We build two-axis camera heads that turn inside closed domes, and supply them to a large security manufacturer that reopens our price every year. Each head needs two flat brushless servo motors with position control built in, one to pan and one to tilt. They must turn endlessly, creep without jerks, and find home by themselves after power-up. Both sit on one I2C bus, so a fitter must be able to set the address by hand.

The camera's wires run through the middle of the servo. Our harness ends in an 8-way plug of 1.5 mm pitch or an 8-way flat cable of 1 mm pitch.

The servo stands on a boss 28 mm across and 3 mm high. Boss and camera bracket have the same pattern: four M2 screws on a 15 mm square, reaching 2 to 2.3 mm in, and two opposite 2 mm pins on the same circle, 22.5° from the nearest screws.

The maker is a small-motor shop. Its moulds open straight, without slides, and it does not grind bearing seats.

| Need | Target or limit |
|---|---|
| Volume | 10,000 a year |
| Price | €55, falling yearly |
| Size, with sockets | 70 × 62 × 21 mm |
| Mass | 110 g |
| Clear bore | 8 mm |
| Supply | 12 V, 7.2 W |
| Torque | 0.036 N m rated, 0.04 N m peak |
| Speed | 120 rpm |
| Smallest step | 0.01° |
| Lost motion about the axis | 0.05° |
| Side load at the output face | 102 N |
| Load along the axis, either way | 19 N |
| Fitter's thumb on the housing | 45 N, nothing rubs |
| Air in the dome | up to 50 °C |

## Design

**Turning without a gear**

The camera is balanced, so torque goes into acceleration and friction. 0.04 N m is little, and 120 rpm is slow. That suggests a small motor with a gear, but lost motion rules it out. The largest gear that fits in 62 mm has a radius of 31 mm, and an ordinary mesh with 0.05 mm of play gives 0.05/31 rad, or 0.09°, against 0.05° allowed. A split, sprung gear would cure that with more pieces and more friction at creep. I drive the output directly.

The rotor can run inside or outside the coils. With a 45.8 mm outside diameter, an outer rotor puts the air gap at 19.3 mm radius. An inner rotor, with the same teeth and yoke around it, gets about 16 mm. Torque goes with the square, so it needs some 1.5 times the stack length. That would still fit in 21 mm, but it buys at least 40 % more stator iron, and more copper. The price decides for the outer rotor.

The stator has twelve teeth facing fourteen poles, 38.2 mm across and 4.2 mm high, with a 0.4 mm gap to a bonded NdFeB ring. The torque asks for 0.04/0.0193 = 2.1 N at the gap, about 4 kPa over its 509 mm², which is modest.

Each tooth takes 120 turns of 0.18 mm wire, 0.2 mm over the enamel. They need 120 × 0.04 = 4.8 mm² of the 5.1 mm² coil section, so winding must be neat. A phase holds 480 turns of 18.9 mm, or 9.1 m: 6.1 ohm cold and about 7 ohm at 55 °C; in a hot dome the coils may add a tenth. I reckon on 0.53 A peak at full torque, to be tested. That makes 1.5 × 0.53² × 7 = 3 W of heat. At 120 rpm the phase needs 3.7 V for resistance and 0.6 V against the motor's own voltage, within the 6 V that half the supply offers.

Twelve sheets of 0.35 mm M270-35A make the stack. The field changes at only 14 Hz, so thinner sheet would gain nothing. A progressive die suits 120,000 sheets a year. The rotor cup is drawn from 1 mm DC01, because it must carry the magnet's flux, and is zinc plated.

**Holding 102 N with thin rings**

The 8 mm bore sets the bearings. A spindle around it with a 10 mm journal takes catalogue 10 × 15 × 4 bearings, their centres 6.7 mm apart. The side load acts 10.5 mm above the lower one, so the upper carries 102 × 10.5/6.7 = 160 N, against a static rating of about 430 N. At the spindle's shoulder the moment is 102 × 12.5 = 1,275 N mm. On a tube of 10 over 8 mm that is 22 MPa, perhaps 66 MPa at the sharp corner; brass yields above 120 MPa.

The bearings must also hold the rotor against a 19 N pull. Fixed preload needs matched lengths or selected shims, which is labour on every unit. Instead, a ledge in the hub rests on the lower outer ring and takes a push. A five-turn wave spring on the ledge lifts the upper outer ring: 2.1 mm of travel at 15 N/mm gives 32 N. A pull has to beat that before anything moves. A circlip over a shim closes the stack.

Spindle and hub are free-cutting brass from bar, quick to turn and needing no plating. Both bearing seats in the hub are bored in one chucking, which keeps them in line without grinding. The journal's g5 band of 6 µm must be turned too, which the shop has to prove.

**One clamp through the board**

The wire socket is 3.8 mm high. Under the board it fits beside the host's boss, so it costs only 1.3 mm below the mounting face. The motor stands on the board's other side. The board's outline runs past it at one end, where the 6 mm high capacitor, a flat-cable socket and the address jumper stand beside the cover.

The stator could bolt straight to the spindle, with the board on fixings of its own. That would cool better. I clamp the board between the spindle's flange and an aluminium stator carrier instead, with four M1.6 screws for everything. One screw sits 10° off the even pattern, so the pieces go together one way only. The price is heat: 3 W through 1 mm of FR4 over some 420 mm² costs about 25 K. Aluminium spreads that heat, and it saves about 10 g against brass, which would bring the servo to 106 g.

The host's load bypasses the board, going from spindle to flange to boss. Tipping puts about 45 N on the worst M2 screw.

None of the servo's own wires moves. Links between coils lie round the drum of a moulded terminal ring under the stack. Its four pins solder into the board. The camera's wires meet a 1 mm radius at the flange end of the bore.

**Knowing the angle around a hole**

With wires in the middle, no sensor can sit on the axis. A magnetic track at the rim would lie beside the motor's own magnet. I use an etched optical ring of 512 lines in a recess of the cup's rim, read from the board across 1.2 mm. Splitting each line into 128 gives 65,536 counts, or 0.0055°. The recess is turned together with the cup's bore, so the ring runs true to the hub, and calibration maps what run-out is left.

A small magnet in the cup's wall passes a Hall sensor once a turn, which marks home. The cover holds that sensor in a pocket open from below, so the mould opens straight. The cover is PC-ABS, staked to the board by four pegs. Its top is 1.4 mm thick and stands 0.9 mm above the cup.

**Building and opening it**

The board is populated and the stator wound on its carrier. Spindle, board and stator are screwed together and the four pins soldered. The rotor, complete with its lower bearing, drops on, followed by spring, upper bearing, shim and circlip. Motor and encoder are tried now, while the rotor still comes off. Then the cover is staked, its sensor soldered, and the unit calibrated.

For service, the rotor lifts off once cover and circlip are out. Opening it costs a new cover and index sensor.

**Against the brief**

- Size: met, 62 × 56 × 18.5 mm with sockets, of 70 × 62 × 21 mm. Mass: met, 96 g of 110 g.
- Bore: met, 8 mm throughout. Boss: met, with room for 30 mm across. Screws: met, threads run 2.5 and 3.4 mm deep for 2.3 mm. Pins at 22.5°, both plugs, endless turning (no wire on the rotor) and a jumper for the address: met.
- Torque and speed: to be tested. The voltage leaves room.
- Supply: to be tested. 3 W of copper loss, 0.5 W of output and 0.7 W for logic make 4.2 W before driver losses. If the magnet is a fifth weaker, copper loss rises to 4.6 W and the sum to 5.8 W. Hot coils add 0.5 W; whether driver, diode and converter keep within the 0.9 W left has to be worked out.
- Smallest step: to be tested. The reading resolves 0.0055°, but friction and cogging decide what the output does. Smooth creep and finding home: to be tested.
- Lost motion: to be tested. There is no mesh, but 0.01 mm of journal play shifting under the reader looks like 0.01/20.9 rad, or 0.03°.
- Side load: met by calculation, 160 N on the upper bearing against about 430 N.
- Axial load: to be tested. The spring gives 32 N against 19 N, but with all tolerances against me I estimate only 22 N.
- Thumb: to be tested. I estimate that the cover's top gives 0.7 of its 0.9 mm. Its side stands only about 0.5 mm off the cup, and its give is still to be calculated.
- 50 °C air: to be tested, because of the heat path through the board. At full torque the coils reach at least 75 °C, and the boss's own warming must be added.
- Volume: to be tested on the line. The dies, moulds and bar work are chosen for 10,000 a year.
- Price: not costed; quotes against €55 are needed before release. The outer rotor, catalogue bearings, spring preload, shared clamp and staked cover serve it.

Weak spots that stay open: the bearings slide on dry, so a side load that beats the spring's friction can tip the output through about 0.03/6.7 rad, or 0.26°. I must ask the buyer if the picture bears that; if not, the fits must be closer. The optical ring is unsealed and relies on the closed dome; how dusty that gets is also a question for the buyer. At the output end the bore has only a 0.2 mm chamfer, so the harness needs a sleeve there, or the spindle a rounder tip.

design.py (build123d, millimetres) builds the pieces and their assembly, and ends with product, the parts list, where each made piece names the folder of its shop programs. Its other words: bodies: what moves as one, the first standing still; joins: how the copies of a body hold; joints: a tree, each at 0 in the pose drawn; flexible: thin and springy; cables: drawn only; order: each copy with the way it comes from, and how far; show: about six seconds of the product at work; stands: false if it is held, hung or bolted down; mounted: what a wall, door or bench holds; set: formed after fitting; part_of: the larger machine; in_place: wound, tied or threaded where it sits; yearly: how many are made in a year; spec: the ratings, loads, sizes and flows of such a product; drives: what moves each axis; tools: tool points with their payload. Part 1 of 2:

FILE: design.py
"""Flat brushless direct-drive servo for camera domes: 12 V, I2C, 0.04 N m, 120 rpm, endless, with an 8 mm bore."""

import math

from build123d import *


HEIGHT = 18.5
BORE_D = 8
EDGE = 0.2  # broken edges
LEAD_IN = 0.3

# Hole pattern, the same on the fixed flange and on the output hub
MOUNT_SQUARE = 15
HOLE_R = MOUNT_SQUARE / math.sqrt(2)
MOUNT_D, MOUNT_PITCH, MOUNT_ANGLES = 2, 0.4, (45, 135, 225, 315)  # M2, for the host's screws, which go 2 to 2.3 deep
SCREW_D, SCREW_PITCH, SCREW_ANGLES = 1.6, 0.35, (0, 100, 180, 270)  # M1.6; the odd one lets the parts go together one way only
SCREW_CLEAR_D = 1.8
DOWEL_D, DOWEL_TRAVEL = 2, 0.6  # a seat and a radial slot for ISO 2338 pins
FLANGE_DOWEL_ANGLE, HUB_DOWEL_ANGLE = 202.5, 22.5
MOUTH = 0.1  # chamfer of tapped and reamed holes

# Board: a half circle round the axis, and a stretched end with round corners
BOARD_Z, BOARD_T = 3.8, 1
BOARD_TOP = BOARD_Z + BOARD_T
BOARD_R, BOARD_END, BOARD_CORNER_R = 28, 34, 25
BOARD_BORE_D = 12.2

# Spindle, from the flange's outer face
FLANGE_D, FLANGE_T = 27, 2.5
TIP_SINK = 0.3  # the tip stays under the output face, clear of the load's bracket
SPINDLE_Z = BOARD_Z - FLANGE_T
SPINDLE_L = HEIGHT - TIP_SINK - SPINDLE_Z
SINK_D = 4.2
BORE_MOUTH_R = 1  # spares the camera's wires
PILOT_D, PILOT_PLAY = 12, 0.04  # centres board and stator carrier
SHOULDER_D = 11.2  # bears on the inner ring only
JOURNAL_PLAY = 0.01  # g5, dry: the rotor lifts off once the circlip is out
GROOVE_D, GROOVE_W, COLLAR_L = 9.5, 0.7, 0.6  # for an AV 10 circlip; the collar is DIN 471's and shears at 3 kN

# Bearings, back to back and 6.7 apart. The inner rings stand between the spindle's shoulder and the circlip. The hub's ledge
# lies on the lower outer ring and takes a push; the wave washer on the ledge lifts the upper outer ring and takes a pull.
CLIP_D, CLIP_T, CLIP_GAP, CLIP_TURN = 13.6, 0.6, 2.3, 79
CLIP_EYE_D, CLIP_EYE_R, CLIP_EYE_ANGLE = 1, 5.8, 28
CLIP_Z = HEIGHT - TIP_SINK - COLLAR_L - CLIP_T
SHIM_ID, SHIM_OD, SHIM_T = 10.05, 12, 0.3  # keeps the circlip off the turning outer ring
BEARING_ID, BEARING_OD, BEARING_W = 10, 15, 4  # 6700ZZ
INNER_RING_D, OUTER_RING_D, SHIELD_SINK, BALL_D = 11.4, 13.8, 0.3, 1.6
WAVE_ID, WAVE_OD, WAVE_T, WAVES, WAVE_TURNS = 12.8, 14.8, 0.28, 3.5, 5  # crest to crest, 15 N/mm
WAVE_FITTED, WAVE_FREE = 1.9, 4  # 32 N at 1080 MPa; 22 N at the worst of all tolerances, against the rated pull of 19 N
LEDGE_D, LEDGE_T = 13.2, 0.8
UPPER_BEARING_Z = CLIP_Z - SHIM_T - BEARING_W
LEDGE_Z = UPPER_BEARING_Z - WAVE_FITTED - LEDGE_T
LOWER_BEARING_Z = LEDGE_Z - BEARING_W

# Output hub, from the face that the cup is screwed to
HUB_D, HUB_T = 25, 3.4
HUB_Z = HEIGHT - HUB_T
HUB_RECESS_D, HUB_RECESS_DEPTH = 16, 1.2
UPPER_SEAT_D, LOWER_SEAT_D = BEARING_OD + 0.01, BEARING_OD + 0.02  # H7 to slide, G7 to bond: a press fit would pinch the thin rings
SLEEVE_D, SLEEVE_L = 17.2, HUB_Z - LOWER_BEARING_Z - LEAD_IN
ROTOR_TURN = 249
HOME_TURN = FLANGE_DOWEL_ANGLE - HUB_DOWEL_ANGLE  # at the index, the two dowel seats are in line

# Rotor: 123 g cm2
CUP_D, CUP_H, CUP_T, CUP_BEND_R = 45.8, 8.3, 1, 2
CUP_PLAY = 0.04  # of its bore on the hub and its recess round the encoder ring, both turned in one chucking, before plating
CUP_Z = HUB_Z - CUP_H
BOND = 0.05  # glue line
CODE_ID, CODE_OD, CODE_T, CODE_RECESS = 39.2, 45, 0.2, 0.3  # the encoder ring and its seat in the cup's rim
CODE_LINES, CODE_PITCH = 512, 0.256  # each line is split into 128: 65,536 counts a turn
CODE_Z = CUP_Z + CODE_RECESS - CODE_T
READ_W, READ_H = 3, 0.9  # the position sensor, 1.2 under the ring; a 45 N thumb on the board lifts it by 0.45 at most
MAGNET_ID, MAGNET_OD, MAGNET_H = 39, 43.6, 5.4  # 14 poles; its glue line takes up the drawn cup's tolerance
MAGNET_Z = CODE_Z + CODE_T + BOND
MARK_D, MARK_T, MARK_Z = 2, 1, 10.4  # the index magnet, in a hole of the cup's wall
CUP_SCREW_L, FLANGE_SCREW_L = 3, 6

# Stator: twelve teeth wound A a b B C c a A B b c C, in star
TEETH, AIR_GAP, STATOR_TURN = 12, 0.4, -10
TOOTH_ANGLE = 360 / TEETH
STATOR_D = MAGNET_ID - 2 * AIR_GAP
STATOR_BORE_D, FLAT_R, FLAT_ANGLE = 24.6, 11.8, 45  # the flat carries the torque
TOOTH_W, TOOTH_ROOT, TOOTH_NECK, SLOT_OPENING, SLOT_CORNER_R = 2.6, 14, 17.8, 1.6, 0.2
SHEET_T, SHEETS = 0.35, 12
STACK_H = SHEETS * SHEET_T
STACK_Z = MAGNET_Z + (MAGNET_H - STACK_H) / 2
EPOXY = 0.1  # slot insulation, fused on the stack
COIL_BUILD, COIL_MARGIN, WIRE_D = 1.5, 0.2, 0.2  # 120 turns a tooth, 7 ohm a phase when warm: 0.04 N m at 0.53 A peak
PHASE_TEETH = ((7, 6, 1, 0), (9, 8, 3, 2), (11, 10, 5, 4))  # U, V, W: from the driver to the star point

# Stator carrier, from the board
CARRIER_BORE_D, CARRIER_WEB, CARRIER_SHOULDER = 18, 0.9, 0.9
CARRIER_H = STACK_Z - BOARD_TOP + STACK_H + LEAD_IN
CARRIER_THREAD_L, CARRIER_RELIEF_D = 4, 1.7

# Terminal ring, between the carrier's shoulder and the stack: the winding's links are pulled tight round its drum, behind its flange
RING_Z = BOARD_TOP + CARRIER_SHOULDER
RING_H = STACK_Z - EPOXY - RING_Z
RING_PLAY, RING_DRUM_D, RING_FLANGE_D, RING_FLANGE_T, LUG_W = 0.1, 26.8, 28.2, 1, 2.2
TERMINAL_R, TERMINAL_D, TERMINAL_L, TERMINAL_HOLE_D = 15.6, 0.6, 3.2, 0.9
TERMINAL_ANGLES = (195, 255, 345, 45)  # U, V, W and the star point, between the teeth; uneven, so that they enter the board one way only

# Cover, from the board
COVER_H, COVER_WALL, COVER_EDGE_R = 12.6, 1, 1.3
COVER_TOP_T, COVER_INSIDE_R = 1.4, 0.8  # a 45 N thumb takes 0.7 of the 0.9 to the cup
COVER_FOOT_R, COVER_TOP_R, COVER_OPENING_D = 24.8, 24.2, 29
RIM_R, RIM_H, RIM_ROOT_R = 25.9, 0.9, 24.7
DRAFT, BLEND_R, ROOT_BLEND_R = 2, 0.3, 0.5
MOUTH_H = 0.4  # the opening's round edge is formed by the cavity
RIBS, RIB_H, RIB_TOP_R = 8, 12, 24.5
RIB_FOOT_W, RIB_TOP_W, RIB_FOOT_R = 1.4, 0.8, (25.6, 26.3)  # on the rim, on a foot
PEG_R, PEG_ANGLES, PEG_D, PEG_PLAY = 25.7, (45, 135, 225, 315), 2, 0.2
FOOT_D, FOOT_H = 3.7, 1.3
STAKE_D, STAKE_H = 4.2, 0.9
KEY_R, KEY_ANGLE, KEY_D, KEY_L = 25.1, 240, 1.4, 1.3  # the thin peg that clocks the cover
KEY_FOOT_D = 3.4
POCKET_ANGLE, POCKET_W, POCKET_R, POCKET_H, POCKET_EDGE_R = -22.5, 6.8, 26.1, 8, 0.8  # houses the index sensor
POCKET_WALL, POCKET_GRIP = 0.9, 2.6  # the slot under its roof holds the sensor 0.6 off the cup

# Parts on the board: x, y and turn; a socket's place is the middle of its mouth
FLAT_Y = -1
FLAT_SOCKET_TOP, FLAT_SOCKET_UNDER = (33.2, FLAT_Y, 90), (-27.2, FLAT_Y, -90)
WIRE_SOCKET, DEBUG_SOCKET = (-3.3, -26.2, 0), (10.1, -26.9, 0)
HEADER, CAN, LABEL = (23.1, -20.5, 41), (27.6, -13.4, 0), (-14.2, -12, -56)
INDUCTORS = ((11.1, 16.9, 0), (3.3, 23.2, 0), (-11.7, 16.1, 0))
INDEX_T, INDEX_W, INDEX_H = 1.5, 4, 3.1  # a flat TO-92
INDEX_R, INDEX_PITCH, INDEX_HOLE_D, HEADER_HOLE_D = 24.25, 1.27, 0.8, 0.8
INDEX_LEG = POCKET_H - POCKET_WALL - INDEX_H
MARK_ANGLE = POCKET_ANGLE - HOME_TURN
READ_R, READ_ANGLE = CODE_LINES * CODE_PITCH / math.tau, 225  # in line with a peg of the cover, away from the sockets
WAYS = 8
FLAT_PITCH, FLAT_W, FLAT_DEPTH, FLAT_H, SLIDER_W, SLIDER_T = 1, 14, 5.4, 2.7, 15.2, 1.2  # for 1 mm flat cable
FLAT_TAB_Y = 3.5
WIRE_PITCH, WIRE_W, WIRE_DEPTH, WIRE_PIN_Z, WIRE_TAB_Y = 1.5, 15, 6, 1.8, 1.95  # JST ZH
DEBUG_PITCH, DEBUG_W, DEBUG_DEPTH, DEBUG_H, FLAP_W, FLAP_L = 0.5, 8.1, 5.3, 2, 6.7, 3  # for 0.5 mm flat cable
DEBUG_TAB_Y = 3
HEADER_PITCH, HEADER_H, PIN_W, PIN_UP, PIN_DOWN = 2, 2, 0.5, 5.2, 1.5
JUMPER_H, JUMPER_GRIP = 3.5, 0.04
CAN_D, CAN_H, CAN_BASE_W, CAN_BASE_H = 6.3, 6, 6.6, 1
INDUCTOR_W, INDUCTOR_H = 5.9, 2.8
TAB_T = 0.2  # solder tabs and terminals
LABEL_L, LABEL_W, LABEL_T = 16, 8, 0.1

ON_FLOOR = (Align.CENTER, Align.CENTER, Align.MIN)
FROM_MOUTH = (Align.CENTER, Align.MIN, Align.MIN)


def polar(r, angle, z=0):
    return r * math.cos(math.radians(angle)), r * math.sin(math.radians(angle)), z


def pattern(angles, z=0, r=HOLE_R):
    return [polar(r, angle, z) for angle in angles]


def row(pitch, count=WAYS):
    return [(k - (count - 1) / 2) * pitch for k in range(count)]


def both_ends(y=0):
    """As it is, and turned half round about (0, y)."""
    return Pos(), Location((0, 2 * y, 0), 180)


def rims(part, *circles):
    """The round edges about the axis with these (diameter, z)."""
    return [e for e in part.edges().filter_by(GeomType.CIRCLE) for d, z in circles if abs(2 * e.radius - d) < 1e-3 and (e.arc_center - Vector(0, 0, z)).length < 1e-3]


def mounting_holes(face, dowel_angle, depth):
    """What a mounting face loses for the host's bracket: four M2 holes, a dowel seat and a slot opposite."""
    with BuildPart() as holes:
        for angle, d in [*((angle, MOUNT_D) for angle in MOUNT_ANGLES), (dowel_angle, DOWEL_D)]:
            with Locations(Plane(polar(HOLE_R, angle, face.origin.Z), z_dir=face.z_dir)):
                Cylinder(d / 2, depth, align=ON_FLOOR)
                Cone(d / 2 + MOUTH, d / 2, MOUTH, align=ON_FLOOR)
        with BuildSketch(Plane(polar(-HOLE_R, dowel_angle, face.origin.Z), x_dir=polar(1, dowel_angle), z_dir=face.z_dir)):
            SlotCenterToCenter(DOWEL_TRAVEL, DOWEL_D)
        extrude(amount=depth)
    return holes.part


def make_spindle():
    pilot_d, journal_d, shoulder = PILOT_D - PILOT_PLAY, BEARING_ID - JOURNAL_PLAY, LOWER_BEARING_Z - SPINDLE_Z
    holes = mounting_holes(Plane.XY, FLANGE_DOWEL_ANGLE, FLANGE_T)
    with BuildPart() as spindle:
        for d, length in ((FLANGE_D, FLANGE_T), (pilot_d, shoulder), (journal_d, SPINDLE_L)):
            Cylinder(d / 2, length, align=ON_FLOOR)
        Cylinder(BORE_D / 2, SPINDLE_L, align=ON_FLOOR, mode=Mode.SUBTRACT)
        with BuildSketch(Plane.XY.offset(SPINDLE_L - COLLAR_L)):
            Circle(BEARING_ID / 2)
            Circle(GROOVE_D / 2, mode=Mode.SUBTRACT)
        extrude(amount=-GROOVE_W, mode=Mode.SUBTRACT)
        chamfer(rims(spindle, (FLANGE_D, 0), (FLANGE_D, FLANGE_T), (BORE_D, SPINDLE_L)), EDGE)
        chamfer(rims(spindle, (pilot_d, shoulder)), (pilot_d - SHOULDER_D) / 2)
        chamfer(rims(spindle, (journal_d, SPINDLE_L)), LEAD_IN)
        fillet(rims(spindle, (BORE_D, 0)), BORE_MOUTH_R)
        add(holes, mode=Mode.SUBTRACT)
        with Locations(*(Plane(at, z_dir=(0, 0, -1)) for at in pattern(SCREW_ANGLES))):
            CounterSinkHole(SCREW_CLEAR_D / 2, SINK_D / 2, FLANGE_T, counter_sink_angle=90)
    return spindle.part


def make_output_hub():
    ledge, seat_top = LEDGE_Z - HUB_Z, HUB_T - HUB_RECESS_DEPTH
    holes = mounting_holes(Plane((0, 0, HUB_T), z_dir=(0, 0, -1)), HUB_DOWEL_ANGLE, HUB_T)
    with BuildPart() as hub:
        Cylinder(HUB_D / 2, HUB_T, align=ON_FLOOR)
        with Locations((0, 0, -SLEEVE_L)):
            Cylinder(SLEEVE_D / 2, SLEEVE_L, align=ON_FLOOR)
        Hole(LEDGE_D / 2)
        for d, floor, top in ((LOWER_SEAT_D, -SLEEVE_L, ledge), (UPPER_SEAT_D, ledge + LEDGE_T, seat_top), (HUB_RECESS_D, seat_top, HUB_T)):
            with Locations((0, 0, floor)):
                Cylinder(d / 2, top - floor, align=ON_FLOOR, mode=Mode.SUBTRACT)
        chamfer(rims(hub, (HUB_D, HUB_T), (HUB_RECESS_D, HUB_T)), EDGE)
        chamfer(rims(hub, (UPPER_SEAT_D, seat_top), (LOWER_SEAT_D, -SLEEVE_L), (SLEEVE_D, -SLEEVE_L)), LEAD_IN)
        add(holes, mode=Mode.SUBTRACT)
        with Locations(*pattern(SCREW_ANGLES, HUB_T)):
            Hole(SCREW_D / 2, HUB_T)
    return hub.part


def make_stator_carrier():
    seat_d, flat_angle = STATOR_BORE_D - 2 * BOND, FLAT_ANGLE + STATOR_TURN
    with BuildPart() as carrier:
        Cylinder(FLANGE_D / 2, CARRIER_SHOULDER, align=ON_FLOOR)
        Cylinder(seat_d / 2, CARRIER_H, align=ON_FLOOR)
        with Locations((0, 0, CARRIER_H)):
            CounterBoreHole(PILOT_D / 2, CARRIER_BORE_D / 2, CARRIER_H - CARRIER_WEB)
        chamfer(rims(carrier, (seat_d, CARRIER_H), (CARRIER_BORE_D, CARRIER_H), (PILOT_D, 0)), LEAD_IN)
        chamfer(rims(carrier, (FLANGE_D, 0)), EDGE)
        with Locations(Plane(polar(FLAT_R - BOND, flat_angle, CARRIER_SHOULDER), x_dir=polar(1, flat_angle - 90))):
            Box(seat_d, seat_d, CARRIER_H, align=FROM_MOUTH, mode=Mode.SUBTRACT)
        with Locations(*pattern(SCREW_ANGLES, CARRIER_H)):
            CounterBoreHole(SCREW_D / 2, CARRIER_RELIEF_D / 2, CARRIER_H - CARRIER_THREAD_L)
    return carrier.part


def slot_outline():
    """One slot, from outside the stator in along the first tooth and out along the second."""
    half, beyond = math.pi / TEETH, STATOR_D / 2 + 0.2
    side = lambda x: (x, x * math.tan(half) - SLOT_OPENING / 2 / math.cos(half))
    near = [side(beyond), side(TOOTH_NECK), (TOOTH_NECK, TOOTH_W / 2), (TOOTH_ROOT, TOOTH_W / 2)]
    c, s = math.cos(2 * half), math.sin(2 * half)
    return near + [(c * x + s * y, s * x - c * y) for x, y in reversed(near)]


def toothed_disc(radius, skin=0):
    """A disc less the twelve slots, each made smaller by skin."""
    with BuildSketch() as slot:
        Polygon(*slot_outline()[::-1], align=None)
        fillet(slot.vertices().sort_by_distance((0, 0, 0))[:6], SLOT_CORNER_R)
        if skin:
            offset(amount=-skin)
    with BuildSketch() as disc:
        Circle(radius)
        with PolarLocations(0, TEETH):
            add(slot.sketch, mode=Mode.SUBTRACT)
    return disc.sketch


def stator_bore(play=0):
    with BuildSketch() as bore:
        Circle(STATOR_BORE_D / 2 + play)
        split(bisect_by=Plane(polar(FLAT_R + play, FLAT_ANGLE), z_dir=polar(-1, FLAT_ANGLE)))
    return bore.sketch


def make_stator_lamination():
    disc, bore = toothed_disc(STATOR_D / 2), stator_bore()
    with BuildPart() as lamination:
        extrude(disc, amount=SHEET_T)
        extrude(bore, amount=SHEET_T, mode=Mode.SUBTRACT)
    return lamination.part


def make_terminal_ring():
    bore = stator_bore(RING_PLAY)
    with BuildPart() as ring:
        with BuildSketch():
            Circle(RING_FLANGE_D / 2)
            for angle in TERMINAL_ANGLES:
                with Locations(polar(TERMINAL_R / 2, angle)):
                    SlotCenterToCenter(TERMINAL_R, LUG_W, rotation=angle)
        extrude(amount=RING_FLANGE_T)
        Cylinder(RING_DRUM_D / 2, RING_H, align=ON_FLOOR)
        extrude(bore, amount=RING_H, mode=Mode.SUBTRACT)
        with Locations(*pattern(TERMINAL_ANGLES, RING_FLANGE_T, TERMINAL_R)):
            Hole(TERMINAL_D / 2)
    return ring.part


def make_slot_insulation():
    """A skin on the yoke, on the teeth and in the slots; the tooth tips and the seat stay bare."""
    coated, iron = toothed_disc(TOOTH_NECK + 1, EPOXY), toothed_disc(STATOR_D / 2)
    with BuildPart() as skin:
        extrude(coated, amount=STACK_H / 2 + EPOXY, both=True)
        extrude(iron, amount=STACK_H / 2, both=True, mode=Mode.SUBTRACT)
        Hole(STATOR_BORE_D / 2 + EPOXY)
    return skin.part


def make_stator_coil():
    with BuildPart() as coil:
        with BuildSketch(Plane.YZ.offset(TOOTH_ROOT + COIL_MARGIN)):
            for grown, mode in ((EPOXY + COIL_BUILD, Mode.ADD), (EPOXY, Mode.SUBTRACT)):
                RectangleRounded(TOOTH_W + 2 * grown, STACK_H + 2 * grown, grown, mode=mode)
        extrude(amount=TOOTH_NECK - TOOTH_ROOT - 2 * COIL_MARGIN)
    return coil.part


def cup_form(inset, below=0):
    """The solid that the cup's outside (inset 0) or inside (inset CUP_T) encloses, from below its rim."""
    with BuildPart() as form:
        with Locations((0, 0, -below)):
            Cylinder(CUP_D / 2 - inset, below + CUP_H - inset, align=ON_FLOOR)
        fillet(form.edges().sort_by(Axis.Z)[-1], CUP_BEND_R + CUP_T - inset)
    return form.part


def make_rotor_cup():
    outside, inside = cup_form(0), cup_form(CUP_T)
    with BuildPart() as cup:
        add(outside)
        add(inside, mode=Mode.SUBTRACT)
        Hole((SLEEVE_D + CUP_PLAY) / 2)
        Cylinder((CODE_OD + CUP_PLAY) / 2, CODE_RECESS, align=ON_FLOOR, mode=Mode.SUBTRACT)
        with Locations(*pattern(SCREW_ANGLES, CUP_H)):
            Hole(SCREW_CLEAR_D / 2)
        with Locations(Plane(polar(CUP_D / 2, MARK_ANGLE, MARK_Z - CUP_Z), z_dir=polar(1, MARK_ANGLE))):
            Hole(MARK_D / 2 + BOND, 2 * CUP_T)
    return cup.part


def make_rotor_magnet():
    with BuildPart() as magnet:
        Cylinder(MAGNET_OD / 2, MAGNET_H, align=ON_FLOOR)
        Hole(MAGNET_ID / 2)
        chamfer(magnet.edges().filter_by(GeomType.CIRCLE), EDGE)
    return magnet.part


def make_encoder_ring():
    """The lines are etched in its underside."""
    with BuildPart() as ring:
        Cylinder(CODE_OD / 2, CODE_T, align=ON_FLOOR)
        Hole(CODE_ID / 2)
    return ring.part


def make_index_magnet():
    with BuildPart() as magnet:
        Cylinder(MARK_D / 2, MARK_T, align=ON_FLOOR)
        chamfer(magnet.edges().filter_by(GeomType.CIRCLE), 0.15)
    return magnet.part


def cover_drum(wall=0, top=0, edge_r=COVER_EDGE_R):
    """The drum's outside, or its inside behind this wall and top."""
    top_r = COVER_TOP_R + (COVER_FOOT_R - COVER_TOP_R) * top / COVER_H - wall
    with BuildPart() as drum:
        Cone(COVER_FOOT_R - wall, top_r, COVER_H - top, rotation=(0, 0, POCKET_ANGLE), align=ON_FLOOR)
        fillet(rims(drum, (2 * top_r, COVER_H - top)), edge_r)
    return drum.part


def cover_pocket():
    with BuildPart() as pocket:
        with BuildSketch(Plane(polar(POCKET_R, POCKET_ANGLE), x_dir=polar(1, POCKET_ANGLE))):
            Rectangle(POCKET_W, POCKET_W, align=(Align.MAX, Align.CENTER))
        extrude(amount=POCKET_H, taper=DRAFT / 2)
        fillet(pocket.edges() - pocket.edges().group_by(Axis.Z)[0], POCKET_EDGE_R)
    return pocket.part


def sensor_slot():
    """Holds the index sensor by its back, sides and top; below that it widens into a lead-in."""
    neck = POCKET_H - POCKET_WALL - POCKET_GRIP
    with BuildPart() as slot:
        with BuildSketch(Plane(polar(INDEX_R + INDEX_T / 2 + BOND, POCKET_ANGLE, neck), x_dir=polar(1, POCKET_ANGLE))) as seat:
            Rectangle(2 * INDEX_T, INDEX_W + 2 * BOND, align=(Align.MAX, Align.CENTER))
        extrude(amount=POCKET_GRIP)
        extrude(seat.sketch, amount=-neck, taper=-DRAFT)
    return slot.part


def cover_rib(foot_r):
    """A round-backed rib that tapers up the wall, on +x."""
    root = COVER_TOP_R - 2 * COVER_WALL
    with BuildPart() as rib:
        for z, crest, width in ((0, foot_r, RIB_FOOT_W), (RIB_H, RIB_TOP_R, RIB_TOP_W)):
            with BuildSketch(Plane.XY.offset(z)):
                with Locations(((root + crest) / 2, 0)):
                    SlotOverall(crest - root, width)
        loft(ruled=True)
        fillet(rib.edges().group_by(Axis.Z)[-1], BLEND_R)
    return rib.part


def cover_wall():
    """The drum with its ribs and the pocket blended in."""
    drum, pocket, ribs = cover_drum(), cover_pocket(), [cover_rib(r) for r in RIB_FOOT_R]
    with BuildPart() as wall:
        for k, rib in enumerate(ribs):
            with PolarLocations(0, RIBS // 2, start_angle=k * 360 / RIBS):
                add(rib)
        add(drum)
        fillet(wall.edges(Select.NEW).filter_by_position(Axis.Z, EDGE, COVER_H), ROOT_BLEND_R)
        add(pocket)
        fillet(wall.edges(Select.NEW).filter_by_position(Axis.Z, EDGE, COVER_H), ROOT_BLEND_R)
    return wall.part


def cover_foot(d):
    with BuildPart() as foot:
        Cone(d / 2 - BLEND_R / 2, d / 2 - EDGE, FOOT_H, align=ON_FLOOR)
        fillet(foot.edges().sort_by(Axis.Z)[-1], BLEND_R)
    return foot.part


def cover_outside():
    wall, foot, key_foot = cover_wall(), cover_foot(FOOT_D), cover_foot(KEY_FOOT_D)
    with BuildPart() as outside:
        with BuildSketch() as rim:
            Circle(RIM_R)
            with Locations(polar(KEY_R, KEY_ANGLE)):
                Circle(KEY_FOOT_D / 2)
            with Locations(*pattern(PEG_ANGLES, r=PEG_R)):
                Circle(FOOT_D / 2)
            fillet([v for v in rim.vertices() if abs(Vector(v).length - RIM_R) < 1e-3 and abs(v.Y) > 1], COVER_WALL)
        extrude(amount=RIM_H)
        fillet(outside.edges().group_by(Axis.Z)[-1], BLEND_R)
        Cylinder(RIM_ROOT_R, 2 * RIM_H, rotation=(0, 0, POCKET_ANGLE), align=ON_FLOOR)
        fillet(rims(outside, (2 * RIM_ROOT_R, RIM_H)), ROOT_BLEND_R)
        with Locations(*pattern(PEG_ANGLES, r=PEG_R)):
            add(foot)
        with Locations(polar(KEY_R, KEY_ANGLE)):
            add(key_foot)
        add(wall)
        with Locations((0, 0, COVER_H)):
            Hole(COVER_OPENING_D / 2, MOUTH_H)
        fillet(rims(outside, (COVER_OPENING_D, COVER_H)), BLEND_R)
    return outside.part


def cover_room():
    drum, slot = cover_drum(COVER_WALL, COVER_TOP_T, COVER_INSIDE_R), sensor_slot()
    with BuildPart() as room:
        add(drum)
        add(slot)
        with BuildSketch(Plane.XY.offset(COVER_H - MOUTH_H)):
            Circle(COVER_OPENING_D / 2)
        extrude(amount=MOUTH_H - COVER_TOP_T, taper=-DRAFT)
    return room.part


def cover_pegs(staked):
    """Four pegs, as moulded or with their ends melted into domes under the board, and the clocking peg."""
    dome_r = (STAKE_D**2 / 4 + STAKE_H**2) / (2 * STAKE_H)
    spare = STAKE_H**2 * (dome_r - STAKE_H / 3) / (PEG_D / 2 - MOUTH / 2) ** 2
    with BuildPart() as peg:
        with BuildSketch(Plane.XZ):
            with BuildLine():
                shank = Polyline((0, 0), (PEG_D / 2, 0), (PEG_D / 2, -BOARD_T))
                if staked:
                    brim = Line(shank @ 1, (STAKE_D / 2, -BOARD_T))
                    end = RadiusArc(brim @ 1, (0, -BOARD_T - STAKE_H), dome_r)
                else:
                    end = Polyline(shank @ 1, (PEG_D / 2 - MOUTH, -BOARD_T - spare), (0, -BOARD_T - spare))
                Line(end @ 1, shank @ 0)
            make_face()
        revolve(axis=Axis.Z)
    with BuildPart() as pegs:
        with Locations(*pattern(PEG_ANGLES, r=PEG_R)):
            add(peg.part)
        with Locations(polar(KEY_R, KEY_ANGLE, -KEY_L)):
            Cone((KEY_D - MOUTH) / 2, KEY_D / 2, KEY_L, align=ON_FLOOR)
    return pegs.part


def make_cover(staked=True):
    outside, room, pegs = cover_outside(), cover_room(), cover_pegs(staked)
    with BuildPart() as cover:
        add(outside)
        add(room, mode=Mode.SUBTRACT)
        add(pegs)
    return cover.part


BOARD_HOLES = [
    ((0, 0, 0), BOARD_BORE_D),
    *((at, SCREW_CLEAR_D) for at in pattern(SCREW_ANGLES)),
    *((at, PEG_D + PEG_PLAY) for at in pattern(PEG_ANGLES, r=PEG_R)),
    (polar(KEY_R, KEY_ANGLE), KEY_D + PEG_PLAY),
]
LEAD_HOLES = [
    *((Vector(HEADER[:2]) + polar(x, HEADER[2]), HEADER_HOLE_D) for x in row(HEADER_PITCH, 3)),
    *((Vector(INDEX_R, y).rotate(Axis.Z, POCKET_ANGLE), INDEX_HOLE_D) for y in row(INDEX_PITCH, 3)),
    *((polar(TERMINAL_R, angle + STATOR_TURN), TERMINAL_HOLE_D) for angle in TERMINAL_ANGLES),
]


def make_controller_board():
    with BuildPart() as board:
        with BuildSketch() as outline:
            Rectangle(BOARD_END, 2 * BOARD_R, align=(Align.MIN, Align.CENTER))
            fillet(outline.vertices().group_by(Axis.X)[-1], BOARD_CORNER_R)
            Circle(BOARD_R)
            for at, d in BOARD_HOLES + LEAD_HOLES:
                with Locations(at):
                    Circle(d / 2, mode=Mode.SUBTRACT)
        extrude(amount=BOARD_T)
    return board.part


# Bought parts


def make_bearing_inner_ring():
    with BuildPart() as ring:
        Cylinder(INNER_RING_D / 2, BEARING_W, align=ON_FLOOR)
        Hole(BEARING_ID / 2)
        chamfer(rims(ring, (BEARING_ID, 0), (BEARING_ID, BEARING_W)), 0.15)
        with Locations((0, 0, BEARING_W / 2)):  # the raceway
            Torus((BEARING_ID + BEARING_OD) / 4, BALL_D / 2 + 0.02, mode=Mode.SUBTRACT)
    return ring.part


def make_bearing_outer_ring():
    with BuildPart() as ring:
        Cylinder(BEARING_OD / 2, BEARING_W, align=ON_FLOOR)
        chamfer(ring.edges().filter_by(GeomType.CIRCLE), 0.15)
        Hole(INNER_RING_D / 2 + 0.02)
        with Locations((0, 0, BEARING_W / 2)):
            Torus((BEARING_ID + BEARING_OD) / 4, BALL_D / 2)
        with Locations((0, 0, 0), (0, 0, BEARING_W)):
            Cylinder(OUTER_RING_D / 2, 2 * SHIELD_SINK, mode=Mode.SUBTRACT)
    return ring.part


def make_wave_washer():
    crests, steps = round(2 * WAVES), 6
    turn_h = (WAVE_FITTED + 0.2) / WAVE_TURNS
    heights = [(k // crests + 0.5) * turn_h + (-1) ** k * (turn_h - WAVE_T - 0.01) / 2 - 0.1 for k in range(crests * WAVE_TURNS)]
    with BuildPart() as washer:
        for crest, (low, high) in enumerate(zip(heights, heights[1:])):
            for k in range(steps + 1):
                angle, z = (crest + k / steps) * 360 / crests, low + (high - low) * (1 - math.cos(math.pi * k / steps)) / 2
                with BuildSketch(Plane(polar((WAVE_ID + WAVE_OD) / 4, angle, z), x_dir=polar(1, angle), z_dir=polar(1, angle + 90))):
                    Rectangle((WAVE_OD - WAVE_ID) / 2, WAVE_T)
            loft()
    return washer.part


def make_shim():
    with BuildPart() as shim:
        Cylinder(SHIM_OD / 2, SHIM_T, align=ON_FLOOR)
        Hole(SHIM_ID / 2)
    return shim.part


def make_terminal_pin():
    """From its top, which is flush with its lug."""
    with BuildPart() as pin:
        Cylinder(TERMINAL_D / 2, TERMINAL_L, align=(Align.CENTER, Align.CENTER, Align.MAX))
        chamfer(rims(pin, (TERMINAL_D, -TERMINAL_L)), EDGE)
    return pin.part


def make_circlip():
    """Lugs inward, so that it clears the hub; the gap lies on +x."""
    with BuildPart() as clip:
        with BuildSketch():
            Circle(CLIP_D / 2)
            Circle(GROOVE_D / 2, mode=Mode.SUBTRACT)
            with Locations((1, 0)):
                Ellipse(3.4, 5.5, mode=Mode.SUBTRACT)
            Rectangle(CLIP_D, CLIP_GAP, align=(Align.MIN, Align.CENTER), mode=Mode.SUBTRACT)
            with Locations(*pattern((-CLIP_EYE_ANGLE, CLIP_EYE_ANGLE), r=CLIP_EYE_R)):
                Circle(CLIP_EYE_D / 2, mode=Mode.SUBTRACT)
        extrude(amount=CLIP_T)
    return clip.part


def cross_recess(top):
    """Phillips no. 0."""
    with BuildPart() as recess:
        for plane in (Plane.XZ, Plane.YZ):
            with BuildSketch(plane):
                Polygon((-0.9, top), (-0.25, top - 0.85), (0.25, top - 0.85), (0.9, top), align=None)
            extrude(amount=0.2, both=True)
    return recess.part


def make_flange_screw():
    """ISO 7046 M1.6, from the top of its head."""
    recess, r = cross_recess(0), SCREW_D / 2
    with BuildPart() as screw:
        with BuildSketch(Plane.XZ):
            Polygon((0, 0), (0, -FLANGE_SCREW_L), (r - EDGE, -FLANGE_SCREW_L), (r, EDGE - FLANGE_SCREW_L), (r, -1), (1.5, -0.3), (1.5, 0), align=None)
        revolve(axis=Axis.Z)
        add(recess, mode=Mode.SUBTRACT)
    return screw.part


def make_cup_screw():
    """ISO 7045 M1.6, from the underside of its head."""
    recess, r = cross_recess(1.3), SCREW_D / 2
    with BuildPart() as screw:
        with BuildSketch(Plane.XZ) as section:
            Polygon((0, 1.3), (0, -CUP_SCREW_L), (r - EDGE, -CUP_SCREW_L), (r, EDGE - CUP_SCREW_L), (r, 0), (1.6, 0), (1.6, 1.3), align=None)
            fillet(section.vertices().sort_by_distance((1.6, 1.3, 0))[0], 0.6)
        revolve(axis=Axis.Z)
        add(recess, mode=Mode.SUBTRACT)
    return screw.part


def blade(points, width, plane=Plane.YZ):
    """A stamped contact or solder tab with this side view."""
    with BuildPart() as contact:
        with BuildSketch(plane):
            Polygon(*points, align=None)
        extrude(amount=width / 2, both=True)
    return contact.part


def make_flat_contact():
    return blade([(1.5, 0.4), (4.6, 0.4), (4.6, 0), (7, 0), (7, 0.4), (5.4, 0.9), (1.5, 0.9)], 0.3)


def make_flat_tab():
    x = FLAT_W / 2
    return blade([(x - 0.2, 0), (x + 1.3, 0), (x + 1.3, 0.2), (x, 0.2), (x, FLAT_H), (x - 2.2, FLAT_H), (x - 2.2, FLAT_H - 0.2), (x - 0.2, FLAT_H - 0.2)], 2.2, Plane.XZ.offset(-FLAT_TAB_Y))


def make_flat_socket():
    contact, tab = make_flat_contact(), make_flat_tab()
    with BuildPart() as socket:
        with Locations((0, SLIDER_T, 0)):
            Box(FLAT_W / 2, FLAT_DEPTH - SLIDER_T, FLAT_H, align=Align.MIN)
        chamfer(socket.edges().filter_by(Axis.X).group_by(Axis.Z)[-1].sort_by(Axis.Y)[-1], 0.4)
        add(tab, mode=Mode.SUBTRACT)
        mirror(about=Plane.YZ)
        with Locations((0, 0, 0.8)):
            Box((WAYS + 1) * FLAT_PITCH + 0.1, 4.4, 0.9, align=FROM_MOUTH, mode=Mode.SUBTRACT)
        with GridLocations(FLAT_PITCH, 0, WAYS, 1):
            add(contact, mode=Mode.SUBTRACT)
    return socket.part


def make_flat_slider():
    with BuildPart() as slider:
        Box(SLIDER_W, SLIDER_T, FLAT_H, align=FROM_MOUTH)
        fillet(slider.edges().filter_by(Axis.Z).group_by(Axis.Y)[0], 0.4)
        with Locations((0, SLIDER_T, 1)), GridLocations((SLIDER_W + FLAT_W) / 2, 0, 2, 1):
            Box((SLIDER_W - FLAT_W) / 2, 3.9, 1.5, align=FROM_MOUTH)
        Box((WAYS + 1) * FLAT_PITCH + 0.4, SLIDER_T, 1.5, align=FROM_MOUTH, mode=Mode.SUBTRACT)
    return slider.part


def make_wire_contact():
    low, high = WIRE_PIN_Z - PIN_W / 2, WIRE_PIN_Z + PIN_W / 2
    return blade([(1.3, low), (5.1, low), (5.3, 0), (6.8, 0), (6.8, 0.4), (5.7, 0.4), (5.5, high), (1.3, high)], PIN_W)


def make_wire_tab():
    x = WIRE_W / 2
    return blade([(x - TAB_T, 0), (x + TAB_T, 0), (x + TAB_T, TAB_T), (x, TAB_T), (x, BOARD_Z - 0.6), (x - TAB_T, BOARD_Z - 0.6)], 1.6, Plane.XZ.offset(-WIRE_TAB_Y))


def make_wire_socket():
    contact, tab = make_wire_contact(), make_wire_tab()
    with BuildPart() as socket:
        Box(WIRE_W, WIRE_DEPTH, BOARD_Z, align=FROM_MOUTH)
        chamfer(socket.edges().filter_by(Axis.Y).group_by(Axis.Z)[-1], EDGE)
        with Locations((0, 0, 0.5)):  # the plug's room
            Box(WIRE_W - 2.4, 3.8, 2.8, align=FROM_MOUTH, mode=Mode.SUBTRACT)
        with Locations((0, 0, 1.9)):  # its keyways
            Box(WIRE_W - 1.2, 3.8, 0.8, align=FROM_MOUTH, mode=Mode.SUBTRACT)
        with Locations((0, WIRE_DEPTH - 1, 0)):  # between the cheeks that guard the tails
            Box(WIRE_W - 2, 1, BOARD_Z, align=FROM_MOUTH, mode=Mode.SUBTRACT)
        with Locations((0, 2, BOARD_Z - 0.5)), GridLocations(WIRE_W - 3, 0, 2, 1):  # latch windows
            Box(0.5, 0.7, 0.5, align=FROM_MOUTH, mode=Mode.SUBTRACT)
        with GridLocations(WIRE_PITCH, 0, WAYS, 1):
            add(contact, mode=Mode.SUBTRACT)
        with Locations(*both_ends(WIRE_TAB_Y)):
            add(tab, mode=Mode.SUBTRACT)
    return socket.part


def make_debug_contact():
    return blade([(0.2, 0.3), (4.6, 0.3), (4.6, 0), (6.5, 0), (6.5, 0.3), (5.3, 0.3), (5.3, 1.8), (2.2, 1.8), (2.2, 1.4), (4, 1.4), (4, 0.8), (0.2, 0.8)], 0.15)


def make_debug_tab():
    x = DEBUG_W / 2
    return blade([(x - TAB_T, 0), (x + 0.5, 0), (x + 0.5, TAB_T), (x, TAB_T), (x, DEBUG_H / 2), (x - TAB_T, DEBUG_H / 2)], 1.8, Plane.XZ.offset(-DEBUG_TAB_Y))


def make_debug_socket():
    contact, tab = make_debug_contact(), make_debug_tab()
    with BuildPart() as socket:
        Box(DEBUG_W, DEBUG_DEPTH, DEBUG_H, align=FROM_MOUTH)
        with Locations((0, 0, 0.7)):
            Box(FLAP_W, FLAP_L, DEBUG_H, align=FROM_MOUTH, mode=Mode.SUBTRACT)
        with GridLocations(DEBUG_PITCH, 0, WAYS, 1):
            add(contact, mode=Mode.SUBTRACT)
        with Locations(*both_ends(DEBUG_TAB_Y)):
            add(tab, mode=Mode.SUBTRACT)
    return socket.part


def make_debug_flap():
    with BuildPart() as flap:
        with Locations((0, 0, DEBUG_H - 0.9)):
            Box(FLAP_W, FLAP_L, 0.9, align=FROM_MOUTH)
        with Locations((0, FLAP_L - 1, 0)):
            Box(WAYS * DEBUG_PITCH + 0.2, 1, DEBUG_H, align=FROM_MOUTH, mode=Mode.SUBTRACT)
    return flap.part


def make_header():
    with BuildPart() as header:
        with BuildSketch(), GridLocations(HEADER_PITCH, 0, 3, 1):
            RectangleRounded(HEADER_PITCH, HEADER_PITCH, LEAD_IN)
            Rectangle(PIN_W, PIN_W, mode=Mode.SUBTRACT)
        extrude(amount=HEADER_H)
    return header.part


def make_header_pin():
    with BuildPart() as pin:
        with Locations((0, 0, -PIN_DOWN)):
            Box(PIN_W, PIN_W, PIN_DOWN + PIN_UP, align=ON_FLOOR)
        chamfer(pin.edges().filter_by(Plane.XY), MOUTH)
    return pin.part


def make_jumper():
    with BuildPart() as jumper:
        Box(2 * HEADER_PITCH, HEADER_PITCH, JUMPER_H, align=ON_FLOOR)
        chamfer(jumper.edges().group_by(Axis.Z)[-1], EDGE)
        with GridLocations(HEADER_PITCH, 0, 2, 1):
            Box(PIN_W, PIN_W - JUMPER_GRIP, JUMPER_H - EDGE, align=ON_FLOOR, mode=Mode.SUBTRACT)
        with Locations((0, 0, JUMPER_H - 0.9)), GridLocations(0, HEADER_PITCH, 1, 2):  # finger grip
            Box(2 * HEADER_PITCH, LEAD_IN, LEAD_IN, mode=Mode.SUBTRACT)
    return jumper.part


def make_capacitor():
    with BuildPart() as can:
        Cylinder(CAN_D / 2, CAN_H - CAN_BASE_H, align=ON_FLOOR)
        fillet(can.edges().filter_by(GeomType.CIRCLE), LEAD_IN)
        with Locations((0, 0, 0.9)):  # the bead that holds its bung
            Torus(CAN_D / 2 + 0.2, 0.4, mode=Mode.SUBTRACT)
    return can.part


def make_capacitor_lead():
    return blade([(0.9, 0), (CAN_BASE_W / 2 + 0.6, 0), (CAN_BASE_W / 2 + 0.6, TAB_T), (0.9, TAB_T)], 0.65)


def make_capacitor_base():
    lead = make_capacitor_lead()
    with BuildPart() as base:
        with BuildSketch() as plan:
            Rectangle(CAN_BASE_W, CAN_BASE_W)
            chamfer(plan.vertices().group_by(Axis.Y)[0], 1.4)  # the plus side
        extrude(amount=CAN_BASE_H)
        with Locations(*both_ends()):
            add(lead, mode=Mode.SUBTRACT)
    return base.part


def make_inductor_terminal():
    y = INDUCTOR_W / 2
    return blade([(y - 1.5, 0), (y + TAB_T / 2, 0), (y + TAB_T / 2, 2 * TAB_T), (y - 1.5, 2 * TAB_T)], 4.2)


def make_inductor():
    terminal = make_inductor_terminal()
    with BuildPart() as inductor:
        with BuildSketch():
            RectangleRounded(INDUCTOR_W, INDUCTOR_W, 0.8)
        extrude(amount=INDUCTOR_H)
        chamfer(inductor.edges().group_by(Axis.Z)[-1], MOUTH)
        with BuildSketch(Plane.XY.offset(INDUCTOR_H)):  # the gap between drum and shield
            Circle(2.35)
            Circle(2.15, mode=Mode.SUBTRACT)
        extrude(amount=-EDGE, mode=Mode.SUBTRACT)
        with Locations(*both_ends()):
            add(terminal, mode=Mode.SUBTRACT)
    return inductor.part


def make_index_sensor():
    """A flat TO-92, its bevelled face toward -x; its leads from +y to -y are supply, ground and output."""
    with BuildPart() as sensor:
        with Locations((0, 0, INDEX_LEG)):
            Box(INDEX_T, INDEX_W, INDEX_H, align=ON_FLOOR)
        chamfer(sensor.edges().filter_by(Axis.Z).group_by(Axis.X)[0], 0.6)
        with Locations((0, 0, -PIN_DOWN)), GridLocations(0, INDEX_PITCH, 1, 3):
            Box(0.4, 0.4, PIN_DOWN + INDEX_LEG, align=ON_FLOOR)
    return sensor.part


def make_position_sensor():
    with BuildPart() as sensor:
        Box(READ_W, READ_W, READ_H, align=ON_FLOOR)
    return sensor.part


def make_serial_label():
    with BuildPart() as label:
        with BuildSketch():
            RectangleRounded(LABEL_L, LABEL_W, LEAD_IN)
        extrude(amount=LABEL_T)
    return label.part


def on_top(x, y, turn):
    return Location((x, y, BOARD_TOP), turn)


def underneath(x, y, turn):
    return Location((x, y, BOARD_Z), turn) * Rot(0, 180, 0)


def on_rotor(z, at=(0, 0, 0)):
    return Location((0, 0, z), ROTOR_TURN) * Pos(at)


def on_stator(z, at=(0, 0, 0)):
    return Location((0, 0, z), STATOR_TURN) * Pos(at)

INDEX_SENSOR = (*polar(INDEX_R, POCKET_ANGLE)[:2], POCKET_ANGLE)
POSITION_SENSOR = (*polar(READ_R, READ_ANGLE)[:2], READ_ANGLE)
FLAT_PLACES = (on_top(*FLAT_SOCKET_TOP), underneath(*FLAT_SOCKET_UNDER))
HEAD_SINK = (SINK_D - SCREW_D) / 2 - 1

if __name__ == "__main__":
    lamination, coil = make_stator_lamination(), make_stator_coil()
    inner_ring, outer_ring = make_bearing_inner_ring(), make_bearing_outer_ring()
    flange_screw, cup_screw, inductor = make_flange_screw(), make_cup_screw(), make_inductor()
    flat_socket, flat_slider, flat_contact, flat_tab = make_flat_socket(), make_flat_slider(), make_flat_contact(), make_flat_tab()
    wire_contact, debug_contact, header_pin = make_wire_contact(), make_debug_contact(), make_header_pin()
    wire_tab, debug_tab, capacitor_lead = make_wire_tab(), make_debug_tab(), make_capacitor_lead()
    inductor_terminal, terminal_pin = make_inductor_terminal(), make_terminal_pin()
    assembly = Compound(children=[
        Pos(0, 0, SPINDLE_Z) * make_spindle(),  # Spindle-1
        Pos(0, 0, BOARD_Z) * make_controller_board(),  # Controller board-1
        Pos(0, 0, BOARD_TOP) * make_stator_carrier(),  # Stator carrier-1
        *[Pos(at) * Rot(180, 0, 30) * flange_screw for at in pattern(SCREW_ANGLES, SPINDLE_Z + HEAD_SINK)],  # Flange screw
        on_stator(RING_Z) * make_terminal_ring(),  # Terminal ring-1
        *[on_stator(RING_Z + RING_FLANGE_T, at) * terminal_pin for at in pattern(TERMINAL_ANGLES, r=TERMINAL_R)],  # Terminal pin
        *[on_stator(STACK_Z + k * SHEET_T) * lamination for k in range(SHEETS)],  # Stator lamination
        on_stator(STACK_Z + STACK_H / 2) * make_slot_insulation(),  # Slot insulation-1
        *[on_stator(STACK_Z + STACK_H / 2) * Rot(0, 0, k * TOOTH_ANGLE) * coil for k in range(TEETH)],  # Stator coil
        on_rotor(HUB_Z) * make_output_hub(),  # Output hub-1
        on_rotor(CUP_Z) * make_rotor_cup(),  # Rotor cup-1
        *[on_rotor(HUB_Z - CUP_T, at) * Rot(180, 0, 0) * cup_screw for at in pattern(SCREW_ANGLES)],  # Cup screw
        on_rotor(MAGNET_Z) * make_rotor_magnet(),  # Rotor magnet-1
        on_rotor(MARK_Z, polar(MAGNET_OD / 2, MARK_ANGLE)) * Rot(0, 0, MARK_ANGLE) * Rot(0, 90, 0) * make_index_magnet(),  # Index magnet-1
        on_rotor(CODE_Z) * make_encoder_ring(),  # Encoder ring-1
        *[Pos(0, 0, z) * inner_ring for z in (LOWER_BEARING_Z, UPPER_BEARING_Z)],  # Bearing inner ring
        *[Pos(0, 0, z) * outer_ring for z in (LOWER_BEARING_Z, UPPER_BEARING_Z)],  # Bearing outer ring
        on_rotor(LEDGE_Z + LEDGE_T) * make_wave_washer(),  # Wave washer-1
        Pos(0, 0, CLIP_Z - SHIM_T) * make_shim(),  # Shim-1
        Location((0, 0, CLIP_Z), CLIP_TURN) * make_circlip(),  # Circlip-1
        Pos(0, 0, BOARD_TOP) * make_cover(),  # Cover-1
        on_top(*POSITION_SENSOR) * make_position_sensor(),  # Position sensor-1
        on_top(*INDEX_SENSOR) * make_index_sensor(),  # Index sensor-1
        *[place * flat_socket for place in FLAT_PLACES],  # Flat socket
        *[place * flat_slider for place in FLAT_PLACES],  # Flat slider
        *[place * Pos(x, 0) * flat_contact for place in FLAT_PLACES for x in row(FLAT_PITCH)],  # Flat contact
        *[place * side * flat_tab for place in FLAT_PLACES for side in both_ends(FLAT_TAB_Y)],  # Flat tab
        underneath(*WIRE_SOCKET) * make_wire_socket(),  # Wire socket-1
        *[underneath(*WIRE_SOCKET) * Pos(x, 0) * wire_contact for x in row(WIRE_PITCH)],  # Wire contact
        *[underneath(*WIRE_SOCKET) * side * wire_tab for side in both_ends(WIRE_TAB_Y)],  # Wire tab
        underneath(*DEBUG_SOCKET) * make_debug_socket(),  # Debug socket-1
        underneath(*DEBUG_SOCKET) * make_debug_flap(),  # Debug flap-1
        *[underneath(*DEBUG_SOCKET) * Pos(x, 0) * debug_contact for x in row(DEBUG_PITCH)],  # Debug contact
        *[underneath(*DEBUG_SOCKET) * side * debug_tab for side in both_ends(DEBUG_TAB_Y)],  # Debug tab
        on_top(*HEADER) * make_header(),  # Header-1
        *[on_top(*HEADER) * Pos(x, 0) * header_pin for x in row(HEADER_PITCH, 3)],  # Header pin
        on_top(*HEADER) * Pos(-HEADER_PITCH / 2, 0, HEADER_H) * make_jumper(),  # Jumper-1
        on_top(*CAN) * make_capacitor_base(),  # Capacitor base-1
        on_top(*CAN) * Pos(0, 0, CAN_BASE_H) * make_capacitor(),  # Capacitor-1
        *[on_top(*CAN) * side * capacitor_lead for side in both_ends()],  # Capacitor lead
        *[underneath(*place) * inductor for place in INDUCTORS],  # Inductor
        *[underneath(*place) * side * inductor_terminal for place in INDUCTORS for side in both_ends()],  # Inductor terminal
        underneath(*LABEL) * make_serial_label(),  # Serial label-1
    ])


def copies(piece, count, first=1):
    return [f"{piece}-{k}" for k in range(first, first + count)]


def flat_socket_copies(k):
    return [f"Flat socket-{k + 1}", f"Flat slider-{k + 1}", *copies("Flat contact", WAYS, k * WAYS + 1), *copies("Flat tab", 2, 2 * k + 1)]


def winding_wire(*points):
    """Through (radius, angle on the stator, z, heading from the radius or None for down)."""
    return {"d": WIRE_D, "finish": "copper", "through": [
        ["stator", polar(r, angle + STATOR_TURN, z), (0, 0, -1) if heading is None else polar(1, angle + STATOR_TURN + heading)] for r, angle, z, heading in points]}


def round_the_drum(start, end, level):
    """Off the inner end of a coil and along the terminal ring's drum, the links of each phase at a level of their own."""
    way, z = math.copysign(1, end - start), STACK_Z - EPOXY - (level + 0.6) * WIRE_D
    run = [((RING_DRUM_D + WIRE_D) / 2, start + way * past, z, way * 90) for past in range(15, round(abs(end - start)), 15)]
    return [(TOOTH_ROOT + COIL_MARGIN, start, z, way * 120), *run]


def crossover(phase, first, second):
    """From one coil to the next of its phase."""
    run = round_the_drum(first * TOOTH_ANGLE, second * TOOTH_ANGLE, phase)
    return winding_wire(*run, (TOOTH_ROOT + COIL_MARGIN, second * TOOTH_ANGLE, run[0][2], -60))


def terminal_lead(tooth, terminal):
    """From a coil to the wrap under a lug: straight if the coil is next to it, else round the drum and over the lug's tip."""
    angle, wrap_r, wrap_z = tooth * TOOTH_ANGLE, TERMINAL_R + (TERMINAL_D + WIRE_D) / 2, RING_Z - 2 * WIRE_D
    across = math.copysign(90, terminal - angle)
    if abs(terminal - angle) < TOOTH_ANGLE:
        return winding_wire((wrap_r, angle, STACK_Z - EPOXY - COIL_BUILD, across), (wrap_r, terminal, wrap_z, across))
    lug_top = RING_Z + RING_FLANGE_T + WIRE_D
    return winding_wire(*round_the_drum(angle, terminal, len(PHASE_TEETH)), (TERMINAL_R, terminal, lug_top, 0),
                        (TERMINAL_R + LUG_W / 2 + 2 * WIRE_D, terminal, RING_Z + RING_FLANGE_T / 2, None), (wrap_r, terminal, wrap_z, 180))


LAMINATIONS, COILS, TERMINALS = copies("Stator lamination", SHEETS), copies("Stator coil", TEETH), copies("Terminal pin", len(TERMINAL_ANGLES))
WIRE_METAL, DEBUG_METAL = ([*copies(f"{socket} contact", WAYS), *copies(f"{socket} tab", 2)] for socket in ("Wire", "Debug"))
BEARING = "BEARING 6700 ZZ, 10x15x4"
FLAT = "FFC connector 8-way 1.0 mm ZIF 1 A (Molex 52207)"
WIRE = "connector JST ZH 8-way side entry 1 A (S8B-ZR-SM4A)"
DEBUG = "FFC connector 8-way 0.5 mm flip lock (Hirose FH12)"
PINS = "pin header 3-way 2.0 mm"
CAPACITOR = "SMD electrolytic capacitor 47 uF 35 V 6.3x5.8"
INDUCTOR = "shielded SMD inductor 6x6x2.8, 2 A"  # two of 10 uH and one of 4.7 uH
CREAM = "#ece5d3 plastic"

product = {
    "name": "Flat brushless direct-drive servo, 12 V, 120 rpm",
    "yearly": 10000,
    "pieces": {
        "Spindle": {"folder": "spindle", "material": "brass C360", "finish": "brass"},
        "Output hub": {"folder": "output_hub", "material": "brass C360", "finish": "brass"},
        "Stator carrier": {"folder": "stator_carrier", "material": "aluminium 6061-T6", "finish": "aluminium"},
        "Stator lamination": {"folder": "stator_lamination", "material": "electrical steel M270-35A", "finish": "steel"},
        "Terminal ring": {"folder": "terminal_ring", "material": "PBT-GF30", "finish": "#d9d2bd plastic"},
        "Rotor cup": {"folder": "rotor_cup", "material": "steel DC01", "finish": "zinc steel"},
        "Cover": {"folder": "cover", "material": "PC-ABS", "finish": "black plastic", "set": True},
        "Controller board": {"folder": "controller_board", "material": "FR4", "finish": "#2f6b42 plastic"},
        "Slot insulation": {"bought": "epoxy resin powder, class B", "material": "epoxy", "finish": "#3f8f6a plastic", "grams": 0.2},
        "Stator coil": {"bought": "enamelled copper wire 0.18 mm, 120 turns", "material": "copper", "finish": "copper", "grams": 0.55},
        "Terminal pin": {"bought": "tinned solder pin 0.6x3.2", "material": "brass C260", "finish": "tin"},
        "Rotor magnet": {"bought": "bonded NdFeB ring magnet 43.6x39x5.4, 14 poles", "material": "NdFeB", "finish": "dark grey paint", "grams": 9.6},
        "Index magnet": {"bought": f"MAGNET {MARK_D}x{MARK_T}"},
        "Encoder ring": {"bought": f"reflective code wheel 45x39.2x0.2, etched stainless steel, {CODE_LINES} lines", "material": "stainless steel 304", "finish": "stainless steel"},
        "Bearing inner ring": {"bought": BEARING, "material": "bearing steel 100Cr6", "finish": "steel", "grams": 0.6},
        "Bearing outer ring": {"bought": BEARING, "material": "bearing steel 100Cr6", "finish": "steel", "grams": 1.3},
        "Wave washer": {"bought": f"crest-to-crest wave spring 12.8x14.8x0.28, {WAVE_TURNS} turns, free height {WAVE_FREE}, 32 N at {WAVE_FITTED}",
                        "material": "stainless spring steel 301", "finish": "stainless steel", "flexible": True},
        "Shim": {"bought": "shim washer 10x12x0.3", "material": "spring steel", "finish": "blackened steel"},
        "Circlip": {"bought": "inverted external circlip AV 10x0.6", "material": "spring steel", "finish": "blackened steel", "flexible": True},
        "Flange screw": {"bought": "countersunk cross-head screw ISO 7046 M1.6x6", "material": "stainless steel 304", "finish": "stainless steel",
                         "threads": [{"male": True, "d": SCREW_D, "pitch": SCREW_PITCH, "from": [0, 0, -1], "to": [0, 0, -FLANGE_SCREW_L]}]},
        "Cup screw": {"bought": "ISO7045 M1.6x3"},
        "Position sensor": {"bought": "reflective optical sine-cosine encoder for 0.256 mm lines, gap 0.7 to 1.7, 3.3 V, DFN-8 3x3", "material": "epoxy", "finish": "black plastic", "grams": 0.02},
        "Index sensor": {"bought": "Hall sensor DRV5033 3.3 V, flat TO-92", "material": "epoxy", "finish": "black plastic", "grams": 0.1},
        "Flat socket": {"bought": FLAT, "material": "PA6-GF30", "finish": CREAM, "grams": 0.2},
        "Flat slider": {"bought": FLAT, "material": "PPS-GF40", "finish": "black plastic", "grams": 0.06},
        "Flat contact": {"bought": FLAT, "material": "phosphor bronze", "finish": "tin"},
        "Flat tab": {"bought": FLAT, "material": "phosphor bronze", "finish": "tin"},
        "Wire socket": {"bought": WIRE, "material": "PA6-GF30", "finish": CREAM, "grams": 0.25},
        "Wire contact": {"bought": WIRE, "material": "brass C260", "finish": "tin"},
        "Wire tab": {"bought": WIRE, "material": "brass C260", "finish": "tin"},
        "Debug socket": {"bought": DEBUG, "material": "PA6-GF30", "finish": CREAM, "grams": 0.08},
        "Debug flap": {"bought": DEBUG, "material": "PPS-GF40", "finish": "#332e2b plastic", "grams": 0.03},
        "Debug contact": {"bought": DEBUG, "material": "phosphor bronze", "finish": "gold"},
        "Debug tab": {"bought": DEBUG, "material": "brass C260", "finish": "tin"},
        "Header": {"bought": PINS, "material": "PBT-GF30", "finish": "black plastic", "grams": 0.04},
        "Header pin": {"bought": PINS, "material": "brass C260", "finish": "gold"},
        "Jumper": {"bought": "jumper 2.0 mm", "material": "PBT-GF30", "finish": "black plastic", "grams": 0.06},
        "Capacitor": {"bought": CAPACITOR, "material": "aluminium", "finish": "aluminium", "grams": 0.28},
        "Capacitor base": {"bought": CAPACITOR, "material": "PPS-GF40", "finish": "black plastic", "grams": 0.05},
        "Capacitor lead": {"bought": CAPACITOR, "material": "copper", "finish": "tin"},
        "Inductor": {"bought": INDUCTOR, "material": "ferrite", "finish": "#3c3c3e plastic", "grams": 0.4},
        "Inductor terminal": {"bought": INDUCTOR, "material": "copper", "finish": "tin"},
        "Serial label": {"bought": "self-adhesive label 16x8", "material": "PET", "finish": "white plastic"},
    },
    "bodies": {
        "stator": ["Spindle-1"],
        "rotor": ["Output hub-1", "Rotor cup-1", *copies("Cup screw", 4), "Rotor magnet-1", "Index magnet-1", "Encoder ring-1", *copies("Bearing outer ring", 2), "Wave washer-1"],
    },
    "joins": [
        *([a, b, "glue"] for a, b in zip(LAMINATIONS, LAMINATIONS[1:])),  # a bonded stack
        [LAMINATIONS[0], "Stator carrier-1", "glue"],
        ["Slot insulation-1", LAMINATIONS[-1], "glue"],  # fused to every sheet
        *([coil, "Slot insulation-1", "tie"] for coil in COILS),
        ["Terminal ring-1", "Slot insulation-1", "glue"],
        *(["Terminal ring-1", pin, "overmould"] for pin in TERMINALS),
        ["Rotor magnet-1", "Rotor cup-1", "glue"],
        ["Index magnet-1", "Rotor cup-1", "glue"],
        ["Encoder ring-1", "Rotor cup-1", "glue"],
        ["Bearing outer ring-1", "Output hub-1", "glue"],  # only keeps it in while the rotor is handled; the ledge takes the load
        *([screw, "Stator carrier-1", "glue"] for screw in copies("Flange screw", 4)),  # threadlocker
        *([screw, "Output hub-1", "glue"] for screw in copies("Cup screw", 4)),  # threadlocker
        ["Circlip-1", "Spindle-1", "snap"],
        ["Cover-1", "Controller board-1", "stake"],
        ["Index sensor-1", "Cover-1", "glue"],
        *([part, "Controller board-1", "solder"] for part in (
            "Position sensor-1", "Index sensor-1", *TERMINALS, *copies("Capacitor lead", 2), *copies("Inductor terminal", 6), *copies("Header pin", 3),
            *copies("Flat tab", 4), *copies("Flat contact", 2 * WAYS), *WIRE_METAL, *DEBUG_METAL)),
        *(["Jumper-1", pin, "press"] for pin in copies("Header pin", 2)),  # its spring clip grips them and pulls off by hand
        ["Serial label-1", "Controller board-1", "glue"],
    ],
    "joints": [{"name": "output", "type": "hinge", "on": "stator", "moves": "rotor", "at": [0, 0, (LEDGE_Z + UPPER_BEARING_Z) / 2], "axis": [0, 0, 1]}],
    "drives": [{"joint": "output", "by": [LAMINATIONS[SHEETS // 2], "Rotor magnet-1"], "rated": 0.036, "peak": 0.04, "speed": 720, "brake": False}],
    "tools": [{"on": "Output hub-1", "at": [0, 0, HEIGHT], "payload_kg": 1.9}],  # the rated 19 N along the axis, balanced
    # 12 V, 0.6 A: from the host's fused supply on J1, J4 or J5 (two 1 A contacts a pole), through the reverse diode D3,
    # the filter L3, the suppressor D2 and the filter L1, C4 to the driver U2.
    # 3.3 V, 0.2 A: from the converter U3 to the controller U1 and the sensors.
    # Motor: U2 (three half bridges of 1 A, its own chopper off) drives 0.53 A peak through three terminal pins; the fourth is the star point.
    # U and W each have a shunt in their lead, read to 0.75 A at any duty; the controller limits the current.
    # Position sensor U4 (optical, sine and cosine to the ADC) and index sensor U5 (capture input) stand on the board and need no cable.
    # U5 switches at 7 mT: the index magnet gives it 45 mT, the rotor magnet under 1 mT through the cup. It picks the line that is home.
    # No brake, fan or stop button: the host stops the servo over I2C, by the reset line or by cutting the 12 V.
    "cables": [
        *(terminal_lead(teeth[0], terminal) for teeth, terminal in zip(PHASE_TEETH, TERMINAL_ANGLES)),
        *(terminal_lead(teeth[-1], TERMINAL_ANGLES[-1]) for teeth in PHASE_TEETH),
        *(crossover(phase, a, b) for phase, teeth in enumerate(PHASE_TEETH) for a, b in zip(teeth, teeth[1:])),
    ],
